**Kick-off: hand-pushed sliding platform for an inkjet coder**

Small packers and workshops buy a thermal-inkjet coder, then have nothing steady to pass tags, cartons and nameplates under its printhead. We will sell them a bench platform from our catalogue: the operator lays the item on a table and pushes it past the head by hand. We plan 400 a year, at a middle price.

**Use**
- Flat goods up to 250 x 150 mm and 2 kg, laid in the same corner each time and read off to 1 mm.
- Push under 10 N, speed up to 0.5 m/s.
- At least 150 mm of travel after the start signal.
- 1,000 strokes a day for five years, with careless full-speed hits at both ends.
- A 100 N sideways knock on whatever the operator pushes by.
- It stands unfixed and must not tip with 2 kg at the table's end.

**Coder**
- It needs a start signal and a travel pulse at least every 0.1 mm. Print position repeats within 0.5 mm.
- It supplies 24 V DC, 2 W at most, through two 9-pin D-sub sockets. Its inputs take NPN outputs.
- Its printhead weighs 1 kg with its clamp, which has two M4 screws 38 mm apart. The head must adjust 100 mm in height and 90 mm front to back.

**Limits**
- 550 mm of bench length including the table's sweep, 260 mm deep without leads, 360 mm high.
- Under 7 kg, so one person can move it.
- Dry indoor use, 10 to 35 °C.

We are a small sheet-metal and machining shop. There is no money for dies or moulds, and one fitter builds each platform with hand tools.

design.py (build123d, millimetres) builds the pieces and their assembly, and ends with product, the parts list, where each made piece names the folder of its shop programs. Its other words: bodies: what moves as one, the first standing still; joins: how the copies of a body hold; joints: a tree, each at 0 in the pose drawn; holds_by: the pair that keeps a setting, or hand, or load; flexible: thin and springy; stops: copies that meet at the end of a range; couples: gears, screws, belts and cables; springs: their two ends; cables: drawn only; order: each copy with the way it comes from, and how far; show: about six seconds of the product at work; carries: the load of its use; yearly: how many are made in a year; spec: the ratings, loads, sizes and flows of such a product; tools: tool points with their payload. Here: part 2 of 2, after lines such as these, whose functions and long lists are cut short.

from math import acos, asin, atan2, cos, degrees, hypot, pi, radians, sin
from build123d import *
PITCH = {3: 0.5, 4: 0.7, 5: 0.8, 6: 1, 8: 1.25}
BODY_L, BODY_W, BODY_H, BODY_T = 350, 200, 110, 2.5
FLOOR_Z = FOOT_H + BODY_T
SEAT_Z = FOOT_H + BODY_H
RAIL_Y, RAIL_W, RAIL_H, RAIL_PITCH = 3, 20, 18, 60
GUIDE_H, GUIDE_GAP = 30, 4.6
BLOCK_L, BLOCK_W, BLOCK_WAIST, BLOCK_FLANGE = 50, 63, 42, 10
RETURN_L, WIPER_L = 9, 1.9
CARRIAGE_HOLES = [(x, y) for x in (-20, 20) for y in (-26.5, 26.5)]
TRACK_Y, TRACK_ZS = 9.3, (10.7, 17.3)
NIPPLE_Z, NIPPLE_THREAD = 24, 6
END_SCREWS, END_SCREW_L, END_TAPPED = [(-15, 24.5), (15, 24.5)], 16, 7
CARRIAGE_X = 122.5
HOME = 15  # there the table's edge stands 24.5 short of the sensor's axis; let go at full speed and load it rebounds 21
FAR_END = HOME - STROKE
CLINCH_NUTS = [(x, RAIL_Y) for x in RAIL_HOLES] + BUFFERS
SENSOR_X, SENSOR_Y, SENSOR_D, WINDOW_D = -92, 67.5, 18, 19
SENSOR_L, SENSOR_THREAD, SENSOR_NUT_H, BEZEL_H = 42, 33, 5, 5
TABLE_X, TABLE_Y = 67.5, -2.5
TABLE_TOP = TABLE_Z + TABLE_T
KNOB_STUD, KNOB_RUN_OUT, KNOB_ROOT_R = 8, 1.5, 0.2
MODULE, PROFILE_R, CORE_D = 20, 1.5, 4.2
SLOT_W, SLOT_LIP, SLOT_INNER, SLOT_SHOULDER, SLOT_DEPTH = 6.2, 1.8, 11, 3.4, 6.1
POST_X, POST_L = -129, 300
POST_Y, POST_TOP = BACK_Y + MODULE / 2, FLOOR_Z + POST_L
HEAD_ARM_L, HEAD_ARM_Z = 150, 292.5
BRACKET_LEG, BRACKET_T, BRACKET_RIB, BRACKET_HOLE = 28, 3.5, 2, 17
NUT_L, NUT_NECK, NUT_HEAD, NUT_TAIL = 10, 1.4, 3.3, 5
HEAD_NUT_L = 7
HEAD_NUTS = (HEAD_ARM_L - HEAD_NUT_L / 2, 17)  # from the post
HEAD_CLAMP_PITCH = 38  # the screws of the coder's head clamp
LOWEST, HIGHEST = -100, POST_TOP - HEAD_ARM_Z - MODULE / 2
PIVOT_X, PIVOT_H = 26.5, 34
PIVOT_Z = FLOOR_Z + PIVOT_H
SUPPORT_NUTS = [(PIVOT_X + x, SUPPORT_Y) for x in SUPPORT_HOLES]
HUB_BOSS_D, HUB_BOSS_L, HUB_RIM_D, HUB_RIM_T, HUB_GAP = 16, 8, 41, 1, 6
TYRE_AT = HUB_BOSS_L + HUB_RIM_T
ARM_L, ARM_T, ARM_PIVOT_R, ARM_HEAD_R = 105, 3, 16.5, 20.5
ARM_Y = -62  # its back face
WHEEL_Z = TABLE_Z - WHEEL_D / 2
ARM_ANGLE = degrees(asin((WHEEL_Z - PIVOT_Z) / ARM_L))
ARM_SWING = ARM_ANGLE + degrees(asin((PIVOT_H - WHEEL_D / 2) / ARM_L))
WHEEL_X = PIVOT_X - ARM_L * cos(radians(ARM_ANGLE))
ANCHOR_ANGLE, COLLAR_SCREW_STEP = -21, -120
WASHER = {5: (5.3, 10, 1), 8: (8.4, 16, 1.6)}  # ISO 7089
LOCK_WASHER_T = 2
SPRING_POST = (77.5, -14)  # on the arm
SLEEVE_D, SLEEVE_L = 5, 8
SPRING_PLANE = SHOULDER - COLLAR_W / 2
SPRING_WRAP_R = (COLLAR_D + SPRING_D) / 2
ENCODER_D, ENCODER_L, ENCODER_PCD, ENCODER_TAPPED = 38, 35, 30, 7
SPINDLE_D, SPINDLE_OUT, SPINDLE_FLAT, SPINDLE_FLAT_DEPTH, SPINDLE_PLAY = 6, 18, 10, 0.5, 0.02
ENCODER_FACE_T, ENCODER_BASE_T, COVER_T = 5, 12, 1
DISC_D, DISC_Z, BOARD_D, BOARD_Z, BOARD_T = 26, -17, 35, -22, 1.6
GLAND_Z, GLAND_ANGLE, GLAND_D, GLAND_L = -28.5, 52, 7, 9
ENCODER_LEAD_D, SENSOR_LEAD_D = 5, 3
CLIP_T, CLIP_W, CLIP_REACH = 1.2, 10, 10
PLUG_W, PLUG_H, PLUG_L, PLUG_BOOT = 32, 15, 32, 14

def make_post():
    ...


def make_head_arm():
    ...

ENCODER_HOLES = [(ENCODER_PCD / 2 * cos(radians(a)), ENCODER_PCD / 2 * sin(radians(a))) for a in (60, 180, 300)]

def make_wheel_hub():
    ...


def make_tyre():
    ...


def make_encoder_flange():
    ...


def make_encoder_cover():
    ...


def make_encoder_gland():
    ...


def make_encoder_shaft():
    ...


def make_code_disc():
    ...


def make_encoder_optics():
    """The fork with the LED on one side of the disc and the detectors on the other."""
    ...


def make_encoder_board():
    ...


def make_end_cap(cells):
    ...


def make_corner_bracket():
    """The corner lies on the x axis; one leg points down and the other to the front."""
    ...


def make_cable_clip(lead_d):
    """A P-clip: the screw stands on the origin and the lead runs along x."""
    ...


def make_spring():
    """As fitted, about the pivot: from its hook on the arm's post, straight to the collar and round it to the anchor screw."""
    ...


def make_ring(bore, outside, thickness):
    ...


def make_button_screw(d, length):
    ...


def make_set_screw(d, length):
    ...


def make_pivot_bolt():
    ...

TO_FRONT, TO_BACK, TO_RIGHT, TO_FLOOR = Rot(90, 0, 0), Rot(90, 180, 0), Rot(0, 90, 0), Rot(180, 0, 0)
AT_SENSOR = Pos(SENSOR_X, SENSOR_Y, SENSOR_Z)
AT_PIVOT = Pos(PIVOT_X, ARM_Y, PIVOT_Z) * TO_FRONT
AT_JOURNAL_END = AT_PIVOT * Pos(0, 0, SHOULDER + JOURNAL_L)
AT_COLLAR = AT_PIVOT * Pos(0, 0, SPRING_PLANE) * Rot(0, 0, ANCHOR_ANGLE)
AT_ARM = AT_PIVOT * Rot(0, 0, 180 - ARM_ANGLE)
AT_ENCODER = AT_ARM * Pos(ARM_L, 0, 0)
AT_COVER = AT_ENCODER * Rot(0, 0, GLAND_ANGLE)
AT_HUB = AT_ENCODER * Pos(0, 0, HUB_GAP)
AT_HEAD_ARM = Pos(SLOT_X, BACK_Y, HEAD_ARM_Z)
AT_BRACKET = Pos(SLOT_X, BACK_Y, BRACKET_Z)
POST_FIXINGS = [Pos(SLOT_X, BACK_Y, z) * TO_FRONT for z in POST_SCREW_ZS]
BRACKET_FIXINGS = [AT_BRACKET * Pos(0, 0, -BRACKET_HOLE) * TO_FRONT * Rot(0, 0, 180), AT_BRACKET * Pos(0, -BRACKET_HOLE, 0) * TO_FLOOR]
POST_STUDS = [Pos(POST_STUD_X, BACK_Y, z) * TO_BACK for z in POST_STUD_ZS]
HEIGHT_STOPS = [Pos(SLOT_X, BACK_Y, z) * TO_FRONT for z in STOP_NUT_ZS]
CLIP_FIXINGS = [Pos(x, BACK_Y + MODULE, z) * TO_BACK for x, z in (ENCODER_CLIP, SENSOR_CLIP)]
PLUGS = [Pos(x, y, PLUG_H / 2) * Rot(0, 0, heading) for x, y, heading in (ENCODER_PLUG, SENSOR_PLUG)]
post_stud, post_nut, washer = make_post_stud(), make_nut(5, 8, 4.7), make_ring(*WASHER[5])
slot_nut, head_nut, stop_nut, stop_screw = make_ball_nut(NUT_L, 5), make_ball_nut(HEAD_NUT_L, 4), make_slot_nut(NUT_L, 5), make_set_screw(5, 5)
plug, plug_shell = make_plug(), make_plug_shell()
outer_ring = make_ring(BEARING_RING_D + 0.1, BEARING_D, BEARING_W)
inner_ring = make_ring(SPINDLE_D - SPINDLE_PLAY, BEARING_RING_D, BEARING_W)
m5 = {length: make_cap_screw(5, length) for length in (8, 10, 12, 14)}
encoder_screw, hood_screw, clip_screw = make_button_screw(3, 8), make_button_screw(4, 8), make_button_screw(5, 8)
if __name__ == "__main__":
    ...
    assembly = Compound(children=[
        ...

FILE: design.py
        AT_JOURNAL_END * Pos(0, 0, WASHER[8][2] + LOCK_WASHER_T) * Rot(0, 0, 30) * make_pivot_bolt(),  # Pivot bolt-1
        AT_ARM * Pos(*SPRING_POST, -SLEEVE_L) * TO_FLOOR * make_button_screw(4, 12),  # Anchor screw-1
        AT_ARM * Pos(*SPRING_POST, 0) * TO_FLOOR * make_ring(4.2, SLEEVE_D, SLEEVE_L),  # Anchor spacer-1
        AT_PIVOT * Pos(0, 0, SPRING_PLANE) * make_spring(),  # Spring-1
        AT_ENCODER * make_encoder_flange(),  # Encoder flange-1
        *[AT_ENCODER * Pos(0, 0, z) * outer_ring for z in (0, -ENCODER_BASE_T)],  # Encoder bearing outer ring
        *[AT_ENCODER * Pos(0, 0, z) * inner_ring for z in (0, -ENCODER_BASE_T)],  # Encoder bearing inner ring
        AT_ENCODER * make_encoder_shaft(),  # Encoder shaft-1
        AT_ENCODER * Pos(0, 0, DISC_Z) * make_code_disc(),  # Code disc-1
        AT_ENCODER * Pos(0, 0, BOARD_Z) * Rot(0, 0, 180) * make_encoder_optics(),  # Encoder optics-1
        AT_COVER * Pos(0, 0, BOARD_Z) * make_encoder_board(),  # Encoder board-1
        AT_COVER * make_encoder_cover(),  # Encoder cover-1
        AT_COVER * Pos(ENCODER_D / 2, 0, GLAND_Z) * TO_RIGHT * make_encoder_gland(),  # Encoder gland-1
        *[AT_ENCODER * Pos(x, y, ARM_T) * encoder_screw for x, y in ENCODER_HOLES],  # Encoder screw
        AT_HUB * make_wheel_hub(),  # Wheel hub-1
        AT_HUB * Pos(0, 0, TYRE_AT) * make_tyre(),  # Tyre-1
        AT_HUB * Pos(SPINDLE_D / 2 - SPINDLE_FLAT_DEPTH + 5, 0, HUB_BOSS_L / 2) * TO_RIGHT * make_set_screw(4, 5),  # Set screw-1
        Pos(POST_X, POST_Y, FLOOR_Z) * make_post(),  # Post-1
        Pos(POST_X, POST_Y, POST_TOP) * make_end_cap(2),  # Post cap-1
        *[place * Pos(0, 0, -BODY_T) * post_stud for place in POST_STUDS],  # Post stud
        *[place * Pos(0, 0, MODULE) * washer for place in POST_STUDS],  # Post washer
        *[place * Pos(0, 0, MODULE + WASHER[5][2]) * post_nut for place in POST_STUDS],  # Post nut
        *[place * Pos(0, 0, -SLOT_LIP) * slot_nut for place in POST_FIXINGS + BRACKET_FIXINGS + CLIP_FIXINGS],  # Slot nut
        *[place * Pos(0, 0, BODY_T) * m5[8] for place in POST_FIXINGS],  # Post screw
        *[place * Pos(0, 0, -SLOT_LIP) * stop_nut for place in HEIGHT_STOPS],  # Stop nut
        *[place * Pos(0, 0, 5 - SLOT_DEPTH) * stop_screw for place in HEIGHT_STOPS],  # Stop screw
        AT_BRACKET * make_corner_bracket(),  # Corner bracket-1
        *[place * Pos(0, 0, BRACKET_T) * washer for place in BRACKET_FIXINGS],  # Bracket washer
        *[place * Pos(0, 0, BRACKET_T + WASHER[5][2]) * m5[10] for place in BRACKET_FIXINGS],  # Bracket screw
        AT_HEAD_ARM * TO_FRONT * make_head_arm(),  # Head arm-1
        AT_HEAD_ARM * Pos(0, -HEAD_ARM_L, 0) * TO_FRONT * make_end_cap(1),  # Arm cap-1
        *[AT_HEAD_ARM * Pos(MODULE / 2 - SLOT_LIP, -reach, 0) * TO_RIGHT * Rot(0, 0, turn) * head_nut for reach, turn in zip(HEAD_NUTS, (0, 180))],  # Head nut
        CLIP_FIXINGS[0] * make_cable_clip(ENCODER_LEAD_D),  # Encoder lead clip-1
        CLIP_FIXINGS[1] * make_cable_clip(SENSOR_LEAD_D),  # Sensor lead clip-1
        *[place * Pos(0, 0, 2 * CLIP_T) * clip_screw for place in CLIP_FIXINGS],  # Clip screw
        *[place * plug for place in PLUGS],  # Plug
        *[place * Pos(PLUG_BOOT + PLUG_L, 0, 0) * TO_RIGHT * Rot(0, 0, -90) * plug_shell for place in PLUGS],  # Plug shell
    ])


def copies(name, count):
    return [f"{name}-{i + 1}" for i in range(count)]


def thread(d, start, end, male=False, pitch=None):
    return {"male": male, "d": d, "pitch": pitch or PITCH[d], "from": start, "to": end}


def step(names, way=None, travel=30):
    names = [names] if isinstance(names, str) else names
    return {"put": names, "from": way, "travel": travel} if way else {"put": names}


def slanted(angle):
    return [cos(radians(angle)), 0, sin(radians(angle))]


def point(place, x=0, y=0, z=0):
    return tuple((place * Pos(x, y, z)).position)


def lead(d, finish, on_arm, on_frame):
    """A lead through its points; at each it follows the circle through that point and its neighbours."""
    points = [Vector(p) for p in on_arm + on_frame]
    legs = [b - a for a, b in zip(points, points[1:])]
    ways = [(a / a.dot(a) + b / b.dot(b)).normalized() for a, b in zip(legs[:1] + legs, legs + legs[-1:])]
    bodies = ["encoder arm"] * len(on_arm) + ["frame"] * len(on_frame)
    return {"d": d, "finish": finish, "through": [[body, list(p), list(way)] for body, p, way in zip(bodies, points, ways)]}


def through_clip(place, lead_d):
    return [point(place, x, -CLIP_REACH, CLIP_T + lead_d / 2) for x in (CLIP_W, 0, -CLIP_W)]


ABOVE, BELOW, FRONT, BEHIND, RIGHT = [0, 0, 1], [0, 0, -1], [0, -1, 0], [0, 1, 0], [1, 0, 0]
GUIDE = "linear guide size 20, 350 mm rail with one flanged ball carriage"
ENCODER = "incremental rotary encoder 38 mm, 6 mm shaft, 2500 pulses, NPN, 24 V 1.5 W"
SENSOR = "photoelectric sensor M18x1 with background suppression, cut-off set to 8 mm, NPN, 24 V 0.5 W"
PLUG = "moulded D-sub plug DE-9"
CARRIAGE = ["Carriage-1", *copies("Ball circuit", 4), *copies("Return cap", 2), *copies("Wiper", 2), *copies("Wiper screw", 4), "Grease nipple-1", "Grease plug-1"]
ENCODER_CASE = ["Encoder flange-1", *copies("Encoder bearing outer ring", 2), "Encoder optics-1", "Encoder board-1", "Encoder cover-1", "Encoder gland-1"]
ENCODER_ROTOR = ["Encoder shaft-1", *copies("Encoder bearing inner ring", 2), "Code disc-1"]
BODY_NUTS = copies("Clinch nut", len(CLINCH_NUTS + SUPPORT_NUTS))
CLINCHED = [*BODY_NUTS, *copies("Hood nut", 2), *copies("Post stud", 2)]
NUT_TRAVEL = HEAD_NUTS[0] - HEAD_NUTS[1] - HEAD_NUT_L - 2 * NUT_TAIL
TO_CLAMP_PITCH = HEAD_CLAMP_PITCH - (HEAD_NUTS[0] - HEAD_NUTS[1])

product = {
    "name": "Sliding platform for an inkjet coder",
    "yearly": 400,
    "pieces": {
        "Body": {"folder": "body", "material": "mild steel S235", "finish": "#0e0e0f paint"},
        "Sensor hood": {"folder": "sensor_hood", "material": "mild steel S235", "finish": "#161617 paint"},
        "Table": {"folder": "table", "material": "aluminium 6061-T6", "finish": "#202022 anodised"},
        "Stop plate": {"folder": "stop_plate", "material": "mild steel S235", "finish": "zinc steel"},
        # Two-ply engraving laminate: the ticks go through its white face into its black core
        "Rear scale": {"folder": "rear_scale", "material": "acrylic", "finish": "#e4e6f0 plastic"},
        "Side scale": {"folder": "side_scale", "material": "acrylic", "finish": "#e4e6f0 plastic"},
        "Knob": {"folder": "knob", "material": "free-cutting steel 11SMnPb30", "finish": "blackened steel",
                 "threads": [thread(3, [0, 0, -KNOB_RUN_OUT], [0, 0, -KNOB_STUD], male=True)]},
        "Post": {"folder": "post", "material": "aluminium 6063-T6", "finish": "#202022 anodised"},
        "Head arm": {"folder": "head_arm", "material": "aluminium 6063-T6", "finish": "#202022 anodised"},
        "Shaft support": {"folder": "shaft_support", "material": "aluminium 6061-T6", "finish": "aluminium"},
        "Pivot shaft": {"folder": "pivot_shaft", "material": "stainless steel 303", "finish": "stainless steel"},
        "Spring collar": {"folder": "spring_collar", "material": "aluminium 6061-T6", "finish": "aluminium"},
        "Pivot bush": {"folder": "pivot_bush", "material": "phosphor bronze", "finish": "bronze"},
        "Encoder arm": {"folder": "encoder_arm", "material": "stainless steel 304", "finish": "stainless steel"},
        "Wheel hub": {"folder": "wheel_hub", "material": "aluminium 6061-T6", "finish": "aluminium"},
        "Tyre": {"folder": "tyre", "material": "TPU", "finish": "#c3cf7c translucent plastic"},  # cast polyurethane tube, 90 Shore A
        "Buffer": {"folder": "buffer", "material": "TPU", "finish": "#b9c49c translucent plastic"},  # cast polyurethane rod, 80 Shore A
        "Buffer stud": {"folder": "buffer_stud", "material": "free-cutting steel 11SMnPb30", "finish": "zinc steel"},
        "Rail": {"bought": GUIDE, "material": "steel", "finish": "polished steel", "grams": 775},
        "Carriage": {"bought": GUIDE, "material": "steel", "finish": "steel", "grams": 350,
                     "threads": [thread(6, [x, y, GUIDE_H], [x, y, GUIDE_H - BLOCK_FLANGE]) for x, y in CARRIAGE_HOLES]
                     + [thread(3, [end * BLOCK_L / 2, y, z], [end * (BLOCK_L / 2 - END_TAPPED), y, z]) for end in (-1, 1) for y, z in END_SCREWS]},
        "Ball circuit": {"bought": GUIDE, "material": "bearing steel 100Cr6", "finish": "chrome", "grams": 7},
        "Return cap": {"bought": GUIDE, "material": "acetal (POM)", "finish": "black plastic", "grams": 8,
                       "threads": [thread(6, [RETURN_L, 0, NIPPLE_Z], [0, 0, NIPPLE_Z])]},
        "Wiper": {"bought": GUIDE, "material": "rubber NBR", "finish": "black rubber", "grams": 2},
        "Grease nipple": {"bought": GUIDE, "material": "brass", "finish": "brass", "grams": 3,
                          "threads": [thread(6, [0, 0, 0], [0, 0, -NIPPLE_THREAD], male=True)]},
        "Grease plug": {"bought": GUIDE, "material": "steel", "finish": "blackened steel", "grams": 1,
                        "threads": [thread(6, [0, 0, 0], [0, 0, -NIPPLE_THREAD], male=True)]},
        "Wiper screw": {"bought": GUIDE, "material": "steel", "finish": "zinc steel", "grams": 1,
                        "threads": [thread(3, [0, 0, 0], [0, 0, -END_SCREW_L], male=True)]},
        "Encoder flange": {"bought": ENCODER, "material": "aluminium", "finish": "aluminium", "grams": 30,
                           "threads": [thread(3, [x, y, 0], [x, y, -ENCODER_TAPPED]) for x, y in ENCODER_HOLES]},
        "Encoder bearing outer ring": {"bought": ENCODER, "material": "bearing steel 100Cr6", "finish": "steel", "grams": 3},
        "Encoder bearing inner ring": {"bought": ENCODER, "material": "bearing steel 100Cr6", "finish": "steel", "grams": 1},
        "Encoder shaft": {"bought": ENCODER, "material": "stainless steel", "finish": "stainless steel", "grams": 9},
        "Code disc": {"bought": ENCODER, "material": "glass", "finish": "clear", "grams": 2},
        "Encoder optics": {"bought": ENCODER, "material": "PC", "finish": "black plastic", "grams": 1},
        "Encoder board": {"bought": ENCODER, "material": "FR4", "finish": "green plastic", "grams": 4},
        "Encoder cover": {"bought": ENCODER, "material": "aluminium", "finish": "black paint", "grams": 12},
        "Encoder gland": {"bought": ENCODER, "material": "rubber NBR", "finish": "black rubber", "grams": 1},
        "Sensor body": {"bought": SENSOR, "material": "ABS", "finish": "black plastic", "grams": 18,
                        "threads": [thread(SENSOR_D, [0, 0, -BEZEL_H], [0, 0, -BEZEL_H - SENSOR_THREAD], male=True, pitch=1)]},
        "Sensor bezel": {"bought": SENSOR, "material": "PC", "finish": "#c8301f plastic", "grams": 1},
        "Sensor lens": {"bought": SENSOR, "material": "acrylic", "finish": "#2a2224 plastic", "grams": 1},
        "Sensor nut": {"bought": "plastic lock nut M18x1", "material": "PA6", "finish": "black plastic", "grams": 2,
                       "threads": [thread(SENSOR_D, [0, 0, 0], [0, 0, SENSOR_NUT_H], pitch=1)]},
        "Foot": {"bought": "rubber foot 20 x 13 with steel washer inside, for M5", "material": "rubber", "finish": "black rubber", "grams": 4},
        "Post cap": {"bought": "end cap for 20 x 40 profile", "material": "PA6", "finish": "black plastic", "grams": 3},
        "Arm cap": {"bought": "end cap for 20 x 20 profile", "material": "PA6", "finish": "black plastic", "grams": 1.5},
        "Corner bracket": {"bought": "die-cast corner bracket 2028", "material": "aluminium A380", "finish": "black paint", "grams": 12},
        "Slot nut": {"bought": "T-slot nut M5 with spring ball, slot 6", "material": "steel", "finish": "zinc steel", "grams": 3,
                     "threads": [thread(5, [0, 0, NUT_NECK], [0, 0, -NUT_HEAD])]},
        "Stop nut": {"bought": "T-slot nut M5, slot 6", "material": "steel", "finish": "blackened steel", "grams": 2,
                     "threads": [thread(5, [0, 0, NUT_NECK], [0, 0, -NUT_HEAD])]},
        "Head nut": {"bought": "T-slot nut M4 with spring ball, slot 6", "material": "steel", "finish": "zinc steel", "grams": 2,
                     "threads": [thread(4, [0, 0, NUT_NECK], [0, 0, -NUT_HEAD])]},
        "Spring": {"bought": "extension spring 1.3 x 9 x 78 free, 42 coils, open hooks, 1.5 N/mm, 10 N initial tension", "material": "spring steel", "finish": "nickel", "grams": 11, "flexible": True},
        "Encoder lead clip": {"bought": "nylon P-clip for 5 mm cable", "material": "PA6", "finish": "black plastic", "grams": 1},
        "Sensor lead clip": {"bought": "nylon P-clip for 3 mm cable", "material": "PA6", "finish": "black plastic", "grams": 1},
        "Plug": {"bought": PLUG, "material": "PVC", "finish": "black plastic", "grams": 18},
        "Plug shell": {"bought": PLUG, "material": "steel", "finish": "nickel", "grams": 4},
        "Thrust washer": {"bought": "shim washer DIN 988 12 x 18 x 0.5", "material": "steel", "finish": "steel", "grams": 0.5},
        "Lock washer": {"bought": "lock washer DIN 127 B 8", "material": "stainless steel", "finish": "stainless steel", "grams": 2},
        "Pivot washer": {"bought": "ISO7089 M8", "finish": "stainless steel"},
        "Pivot bolt": {"bought": "ISO4017 M8x16", "finish": "stainless steel"},
        "Clinch nut": {"bought": "CLINCH M5"},
        "Hood nut": {"bought": "CLINCH M4"},
        "Foot screw": {"bought": "ISO4762 M5x12", "finish": "zinc steel"},
        "Rail screw": {"bought": "ISO4762 M5x14", "finish": "blackened steel"},
        "Buffer screw": {"bought": "ISO4762 M5x14", "finish": "zinc steel"},
        "Hood screw": {"bought": "ISO7380 M4x8", "finish": "blackened steel"},
        "Table screw": {"bought": "ISO10642 M6x14", "finish": "blackened steel"},
        "Plate screw": {"bought": "ISO10642 M4x10", "finish": "blackened steel"},
        "Support screw": {"bought": "ISO4762 M5x14", "finish": "nickel"},
        "Clamp screw": {"bought": "ISO4762 M4x16", "finish": "nickel"},
        "Collar anchor screw": {"bought": "ISO4762 M5x12", "finish": "stainless steel"},
        "Collar screw": {"bought": "ISO4762 M5x10", "finish": "stainless steel"},
        "Anchor screw": {"bought": "ISO7380 M4x12", "finish": "stainless steel"},
        "Anchor spacer": {"bought": "spacer tube 4.2 x 5 x 8", "material": "stainless steel", "finish": "stainless steel", "grams": 0.3},
        "Encoder screw": {"bought": "ISO7380 M3x8", "finish": "stainless steel"},
        "Set screw": {"bought": "ISO4026 M4x5"},
        "Post stud": {"bought": "STUD M5x30", "finish": "blackened steel"},
        "Post washer": {"bought": "ISO7089 M5", "finish": "nickel"},
        "Post nut": {"bought": "ISO4032 M5", "finish": "nickel"},
        "Stop screw": {"bought": "ISO4026 M5x5"},
        "Post screw": {"bought": "ISO4762 M5x8", "finish": "nickel"},
        "Bracket washer": {"bought": "ISO7089 M5", "finish": "nickel"},
        "Bracket screw": {"bought": "ISO4762 M5x10", "finish": "nickel"},
        "Clip screw": {"bought": "ISO7380 M5x8", "finish": "nickel"},
    },
    "bodies": {
        "frame": ["Body-1"],
        "table": [*CARRIAGE, "Table-1", *copies("Table screw", 4), "Stop plate-1", *copies("Plate screw", 4), "Rear scale-1", "Side scale-1", "Knob-1"],
        "encoder arm": ["Encoder arm-1", "Pivot bush-1", "Anchor screw-1", "Anchor spacer-1", *ENCODER_CASE, *copies("Encoder screw", 3)],
        "wheel": [*ENCODER_ROTOR, "Wheel hub-1", "Tyre-1", "Set screw-1"],
        "head arm": ["Head arm-1", "Arm cap-1", "Corner bracket-1", "Slot nut-3", "Slot nut-4", *copies("Bracket washer", 2), *copies("Bracket screw", 2)],
        "front head nut": ["Head nut-1"],
        "rear head nut": ["Head nut-2"],
    },
    "joins": [
        *[[piece, "Body-1", "press"] for piece in CLINCHED],
        *[[cap, stud, "press"] for cap, stud in zip(copies("Buffer", 2), copies("Buffer stud", 2))],
        ["Rear scale-1", "Table-1", "glue"],  # elastic transfer tape, on both scales
        ["Side scale-1", "Table-1", "glue"],
        ["Pivot shaft-1", "Shaft support-1", "clamp"],
        ["Pivot bush-1", "Encoder arm-1", "press"],
        ["Tyre-1", "Wheel hub-1", "press"],
        ["Post cap-1", "Post-1", "press"],
        ["Arm cap-1", "Head arm-1", "press"],
    ],
    "joints": [
        {"name": "stroke", "type": "slide", "on": "frame", "moves": "table", "at": [CARRIAGE_X, RAIL_Y, SEAT_Z + sum(TRACK_ZS) / 2],
         "axis": RIGHT, "range": [FAR_END, HOME]},
        {"name": "arm swing", "type": "hinge", "on": "frame", "moves": "encoder arm", "at": [PIVOT_X, ARM_Y, PIVOT_Z],
         "axis": BEHIND, "range": [-ARM_SWING, 0]},
        {"name": "wheel", "type": "hinge", "on": "encoder arm", "moves": "wheel", "at": [WHEEL_X, ARM_Y, WHEEL_Z], "axis": BEHIND},
        # It slides only with Bracket screw-1 slackened
        {"name": "head height", "type": "slide", "on": "frame", "moves": "head arm", "at": point(BRACKET_FIXINGS[0]),
         "axis": ABOVE, "range": [LOWEST, HIGHEST], "holds_by": ["Slot nut-3", "Post-1"]},
        # Both nuts stand parked. Brought to the pitch of the coder's head clamp, they slide as one over 105 until it locks them
        {"name": "head position front", "type": "slide", "on": "head arm", "moves": "front head nut", "at": point(AT_HEAD_ARM, MODULE / 2 - SLOT_LIP, -HEAD_NUTS[0]),
         "axis": BEHIND, "range": [0, NUT_TRAVEL], "holds_by": ["Head nut-1", "Head arm-1"]},
        {"name": "head position rear", "type": "slide", "on": "head arm", "moves": "rear head nut", "at": point(AT_HEAD_ARM, MODULE / 2 - SLOT_LIP, -HEAD_NUTS[1]),
         "axis": BEHIND, "range": [-NUT_TRAVEL, HEAD_NUTS[1] - HEAD_NUT_L / 2], "holds_by": ["Head nut-2", "Head arm-1"]},
    ],
    "stops": [
        {"joint": "stroke", "at": HOME, "between": ["Stop plate-1", "Buffer-2"]},
        {"joint": "stroke", "at": FAR_END, "between": ["Stop plate-1", "Buffer-1"]},
        {"joint": "arm swing", "at": 0, "between": ["Tyre-1", "Table-1"]},
        {"joint": "arm swing", "at": -ARM_SWING, "between": ["Tyre-1", "Body-1"]},
        {"joint": "head height", "at": LOWEST, "between": ["Slot nut-3", "Stop nut-1"]},
        {"joint": "head height", "at": HIGHEST, "between": ["Corner bracket-1", "Stop nut-2"]},
        {"joint": "head position front", "at": 0, "between": ["Head nut-1", "Arm cap-1"]},
        {"joint": "head position front", "at": NUT_TRAVEL, "between": ["Head nut-1", "Head nut-2"]},
        {"joint": "head position rear", "at": -NUT_TRAVEL, "between": ["Head nut-2", "Head nut-1"]},
        {"joint": "head position rear", "at": HEAD_NUTS[1] - HEAD_NUT_L / 2, "between": ["Head nut-2", "Post-1"]},
    ],
    "couples": [{"follows": "wheel", "drive": "stroke", "between": ["Tyre-1", "Table-1"], "friction": True}],
    # The spring wraps round the collar and pulls on a steady radius, not straight from end to end
    "springs": [{"copy": "Spring-1", "from": ["frame", point(AT_COLLAR, SPRING_WRAP_R)], "to": ["encoder arm", point(AT_ARM, *SPRING_POST, SPRING_PLANE)]}],
    # Encoder, 60 mA: supply, 0 V, A, B and shield by the 5 mm lead to Plug-1 and the coder's encoder input (NPN, pulled up there).
    # Sensor, 20 mA: supply, 0 V and signal by the 3 mm lead to Plug-2 and the coder's trigger input (NPN, pulled up there).
    "cables": [
        lead(ENCODER_LEAD_D, "#4c4e52 plastic",
             [point(AT_COVER, r, 0, GLAND_Z) for r in (11, ENCODER_D / 2, ENCODER_D / 2 + GLAND_L)],
             [(-135, 23, 76), (-160, 58, 57), (-179, 83, 41), (-183, 106, 35), (-168, 121, 38),
              *through_clip(CLIP_FIXINGS[0], ENCODER_LEAD_D), (-105, 126, 38), (-50, 145, 15), (10, 165, 4), (70, 186, 3), (122, 210, 9), (145, 238, 21),
              (134, 266, 24), (94, 270, 14), (62, 240, 5), (68, 200, 11), (100, 174, 10), (130, 166, 4), (152, 175, 5), point(PLUGS[0], -10), point(PLUGS[0])]),
        lead(SENSOR_LEAD_D, "black rubber", [],
             [point(AT_SENSOR, z=-SENSOR_L), point(AT_SENSOR, z=-SENSOR_L - 4), (-101, 68, 86), (-135, 70, 63), (-165, 60, 49), (-184, 62, 41), (-189, 80, 29),
              (-183, 104, 20), (-164, 120, 19), *through_clip(CLIP_FIXINGS[1], SENSOR_LEAD_D), (-60, 125, 7), (20, 133, 2), (95, 142, 5), (132, 158, 12),
              (152, 170, 13), (172, 180, 12), (195, 197, 3), (201, 214, 2), (190, 241, 2), (165, 273, 5), (135, 290, 7), point(PLUGS[1], -25), point(PLUGS[1])]),
    ],
    "order": [
        step("Body-1"),
        step(BODY_NUTS + copies("Hood nut", 2), BELOW, 10),  # clinch nuts and studs go in before the powder coat
        step(copies("Post stud", 2), FRONT),
        step(copies("Foot", 4), BELOW),
        step(copies("Foot screw", 4), BELOW),
        step("Shaft support-1", FRONT, 110),
        step(copies("Support screw", 2), ABOVE, 60),
        {"group": "post", "steps": [
            step("Post-1"),
            step(["Slot nut-2", "Slot nut-1", "Slot nut-5", "Slot nut-6"], BELOW, BODY_H),
            step("Stop nut-1", ABOVE, POST_L),
            step("Stop screw-1", FRONT),
            step("Slot nut-3", ABOVE, 70),
            step("Stop nut-2", ABOVE),
            step("Stop screw-2", FRONT),
            step("Post cap-1", ABOVE),
        ]},
        step("@post", BEHIND),
        step(copies("Post washer", 2), BEHIND),
        step(copies("Post nut", 2), BEHIND),
        step(copies("Post screw", 2), FRONT),
        step("Rail-1", ABOVE),
        step(copies("Rail screw", 6), ABOVE),
        step(CARRIAGE, RIGHT, 100),
        step(copies("Buffer stud", 2), ABOVE),
        step(copies("Buffer screw", 2), ABOVE),
        step(copies("Buffer", 2), ABOVE),
        {"group": "sensor", "steps": [step(["Sensor body-1", "Sensor bezel-1", "Sensor lens-1"]), step("Sensor nut-1", ABOVE, 40)]},
        step("@sensor", BELOW, 40),
        step("Sensor nut-2", ABOVE),
        step("Sensor hood-1", ABOVE, 40),
        step(copies("Hood screw", 2), ABOVE),
        {"group": "wheel", "steps": [step("Wheel hub-1"), step("Tyre-1", FRONT)]},
        {"group": "encoder arm", "steps": [
            step("Encoder arm-1"),
            step("Pivot bush-1", BEHIND),
            step("Anchor spacer-1", BEHIND),
            step("Anchor screw-1", BEHIND),  # with thread locker, as Set screw-1 and Knob-1
            step(ENCODER_CASE + ENCODER_ROTOR, BEHIND),
            step(copies("Encoder screw", 3), FRONT),
            step("@wheel", FRONT),
            step("Set screw-1", slanted(180 - ARM_ANGLE)),
        ]},
        {"group": "pivot", "steps": [
            step("Pivot shaft-1"),
            step("Spring collar-1", FRONT),
            step("Collar anchor screw-1", slanted(ANCHOR_ANGLE)),
            step("Collar screw-1", slanted(ANCHOR_ANGLE + COLLAR_SCREW_STEP)),
            step("@encoder arm", FRONT, 60),
            step("Thrust washer-1", FRONT),
            step("Pivot washer-1", FRONT),
            step("Lock washer-1", FRONT),
            step("Pivot bolt-1", FRONT),
            step("Spring-1", slanted(90 - ARM_ANGLE)),  # hooked on just taut, the collar's anchor turned 80 degrees toward the arm's
        ]},
        step("@pivot", FRONT, 60),
        {"group": "table", "steps": [
            step("Table-1"),
            step("Stop plate-1", BELOW),
            step(copies("Plate screw", 4), ABOVE),
            step("Rear scale-1", ABOVE),
            step("Side scale-1", ABOVE),
            step("Knob-1", FRONT),
        ]},
        step("@table", ABOVE, 50),
        step(copies("Table screw", 4), ABOVE),
        # Turning the shaft clockwise by Pivot bolt-1 lifts the wheel from the floor to the table and winds the spring round the collar
        step("Clamp screw-1", RIGHT),
        step(["Encoder lead clip-1", "Sensor lead clip-1"], BEHIND),
        step(copies("Clip screw", 2), BEHIND),
        {"group": "head arm", "steps": [
            step("Head arm-1"),
            step("Slot nut-4", BEHIND, 40),
            step("Corner bracket-1", BELOW),
            step("Bracket washer-2", BELOW),
            step("Bracket screw-2", BELOW),
            step(["Head nut-2", "Head nut-1"], FRONT, HEAD_ARM_L),
            step("Arm cap-1", FRONT),
        ]},
        step("@head arm", FRONT),
        step("Bracket washer-1", FRONT),
        step("Bracket screw-1", FRONT),
        # The plugs come on the leads of encoder and sensor, and are only laid down here
        step(["Plug-1", "Plug shell-1"], ABOVE),
        step(["Plug-2", "Plug shell-2"], ABOVE),
    ],
    "show": [
        {"move": {"stroke": HOME, "head position rear": TO_CLAMP_PITCH}, "seconds": 0.6},
        {"move": {"head height": -60, "head position front": 60, "head position rear": TO_CLAMP_PITCH + 60}, "seconds": 1},
        {"move": {"arm swing": -12}, "seconds": 0.4},
        {"move": {"arm swing": 0}, "seconds": 0.3},
        {"move": {"stroke": FAR_END}, "seconds": 1.7, "steady": True},
        {"move": {"stroke": HOME}, "seconds": 1.1},
        {"move": {"head height": 0, "head position front": 0, "head position rear": TO_CLAMP_PITCH}, "seconds": 0.8},
        {"move": {"stroke": 0, "head position rear": 0}, "seconds": 0.5},
    ],
    "tools": [
        {"on": "Table-1", "at": [TABLE_X, TABLE_Y, TABLE_TOP], "payload_kg": 2},
        {"on": "Head arm-1", "at": point(AT_HEAD_ARM, MODULE / 2, -HEAD_NUTS[0]), "payload_kg": 1},
    ],
    "carries": [{"on": ["Table-1"], "newtons": 30}, {"on": ["Head arm-1"], "newtons": 10}],
    "spec": {"grams": 5500, "size": [None, None, 320], "volts": 24, "watts": 2, "mates": [["Head nut-1", "M4"], ["Head nut-2", "M4"]],
             "work": [{"drive": "stroke", "by": "hand", "out": "wheel", "travel": 360}],
             "loads": [{"joint": "stroke", "newtons": 500}, {"on": "Knob-1", "newtons": 100, "way": [-1, 0, 0]}]},
}
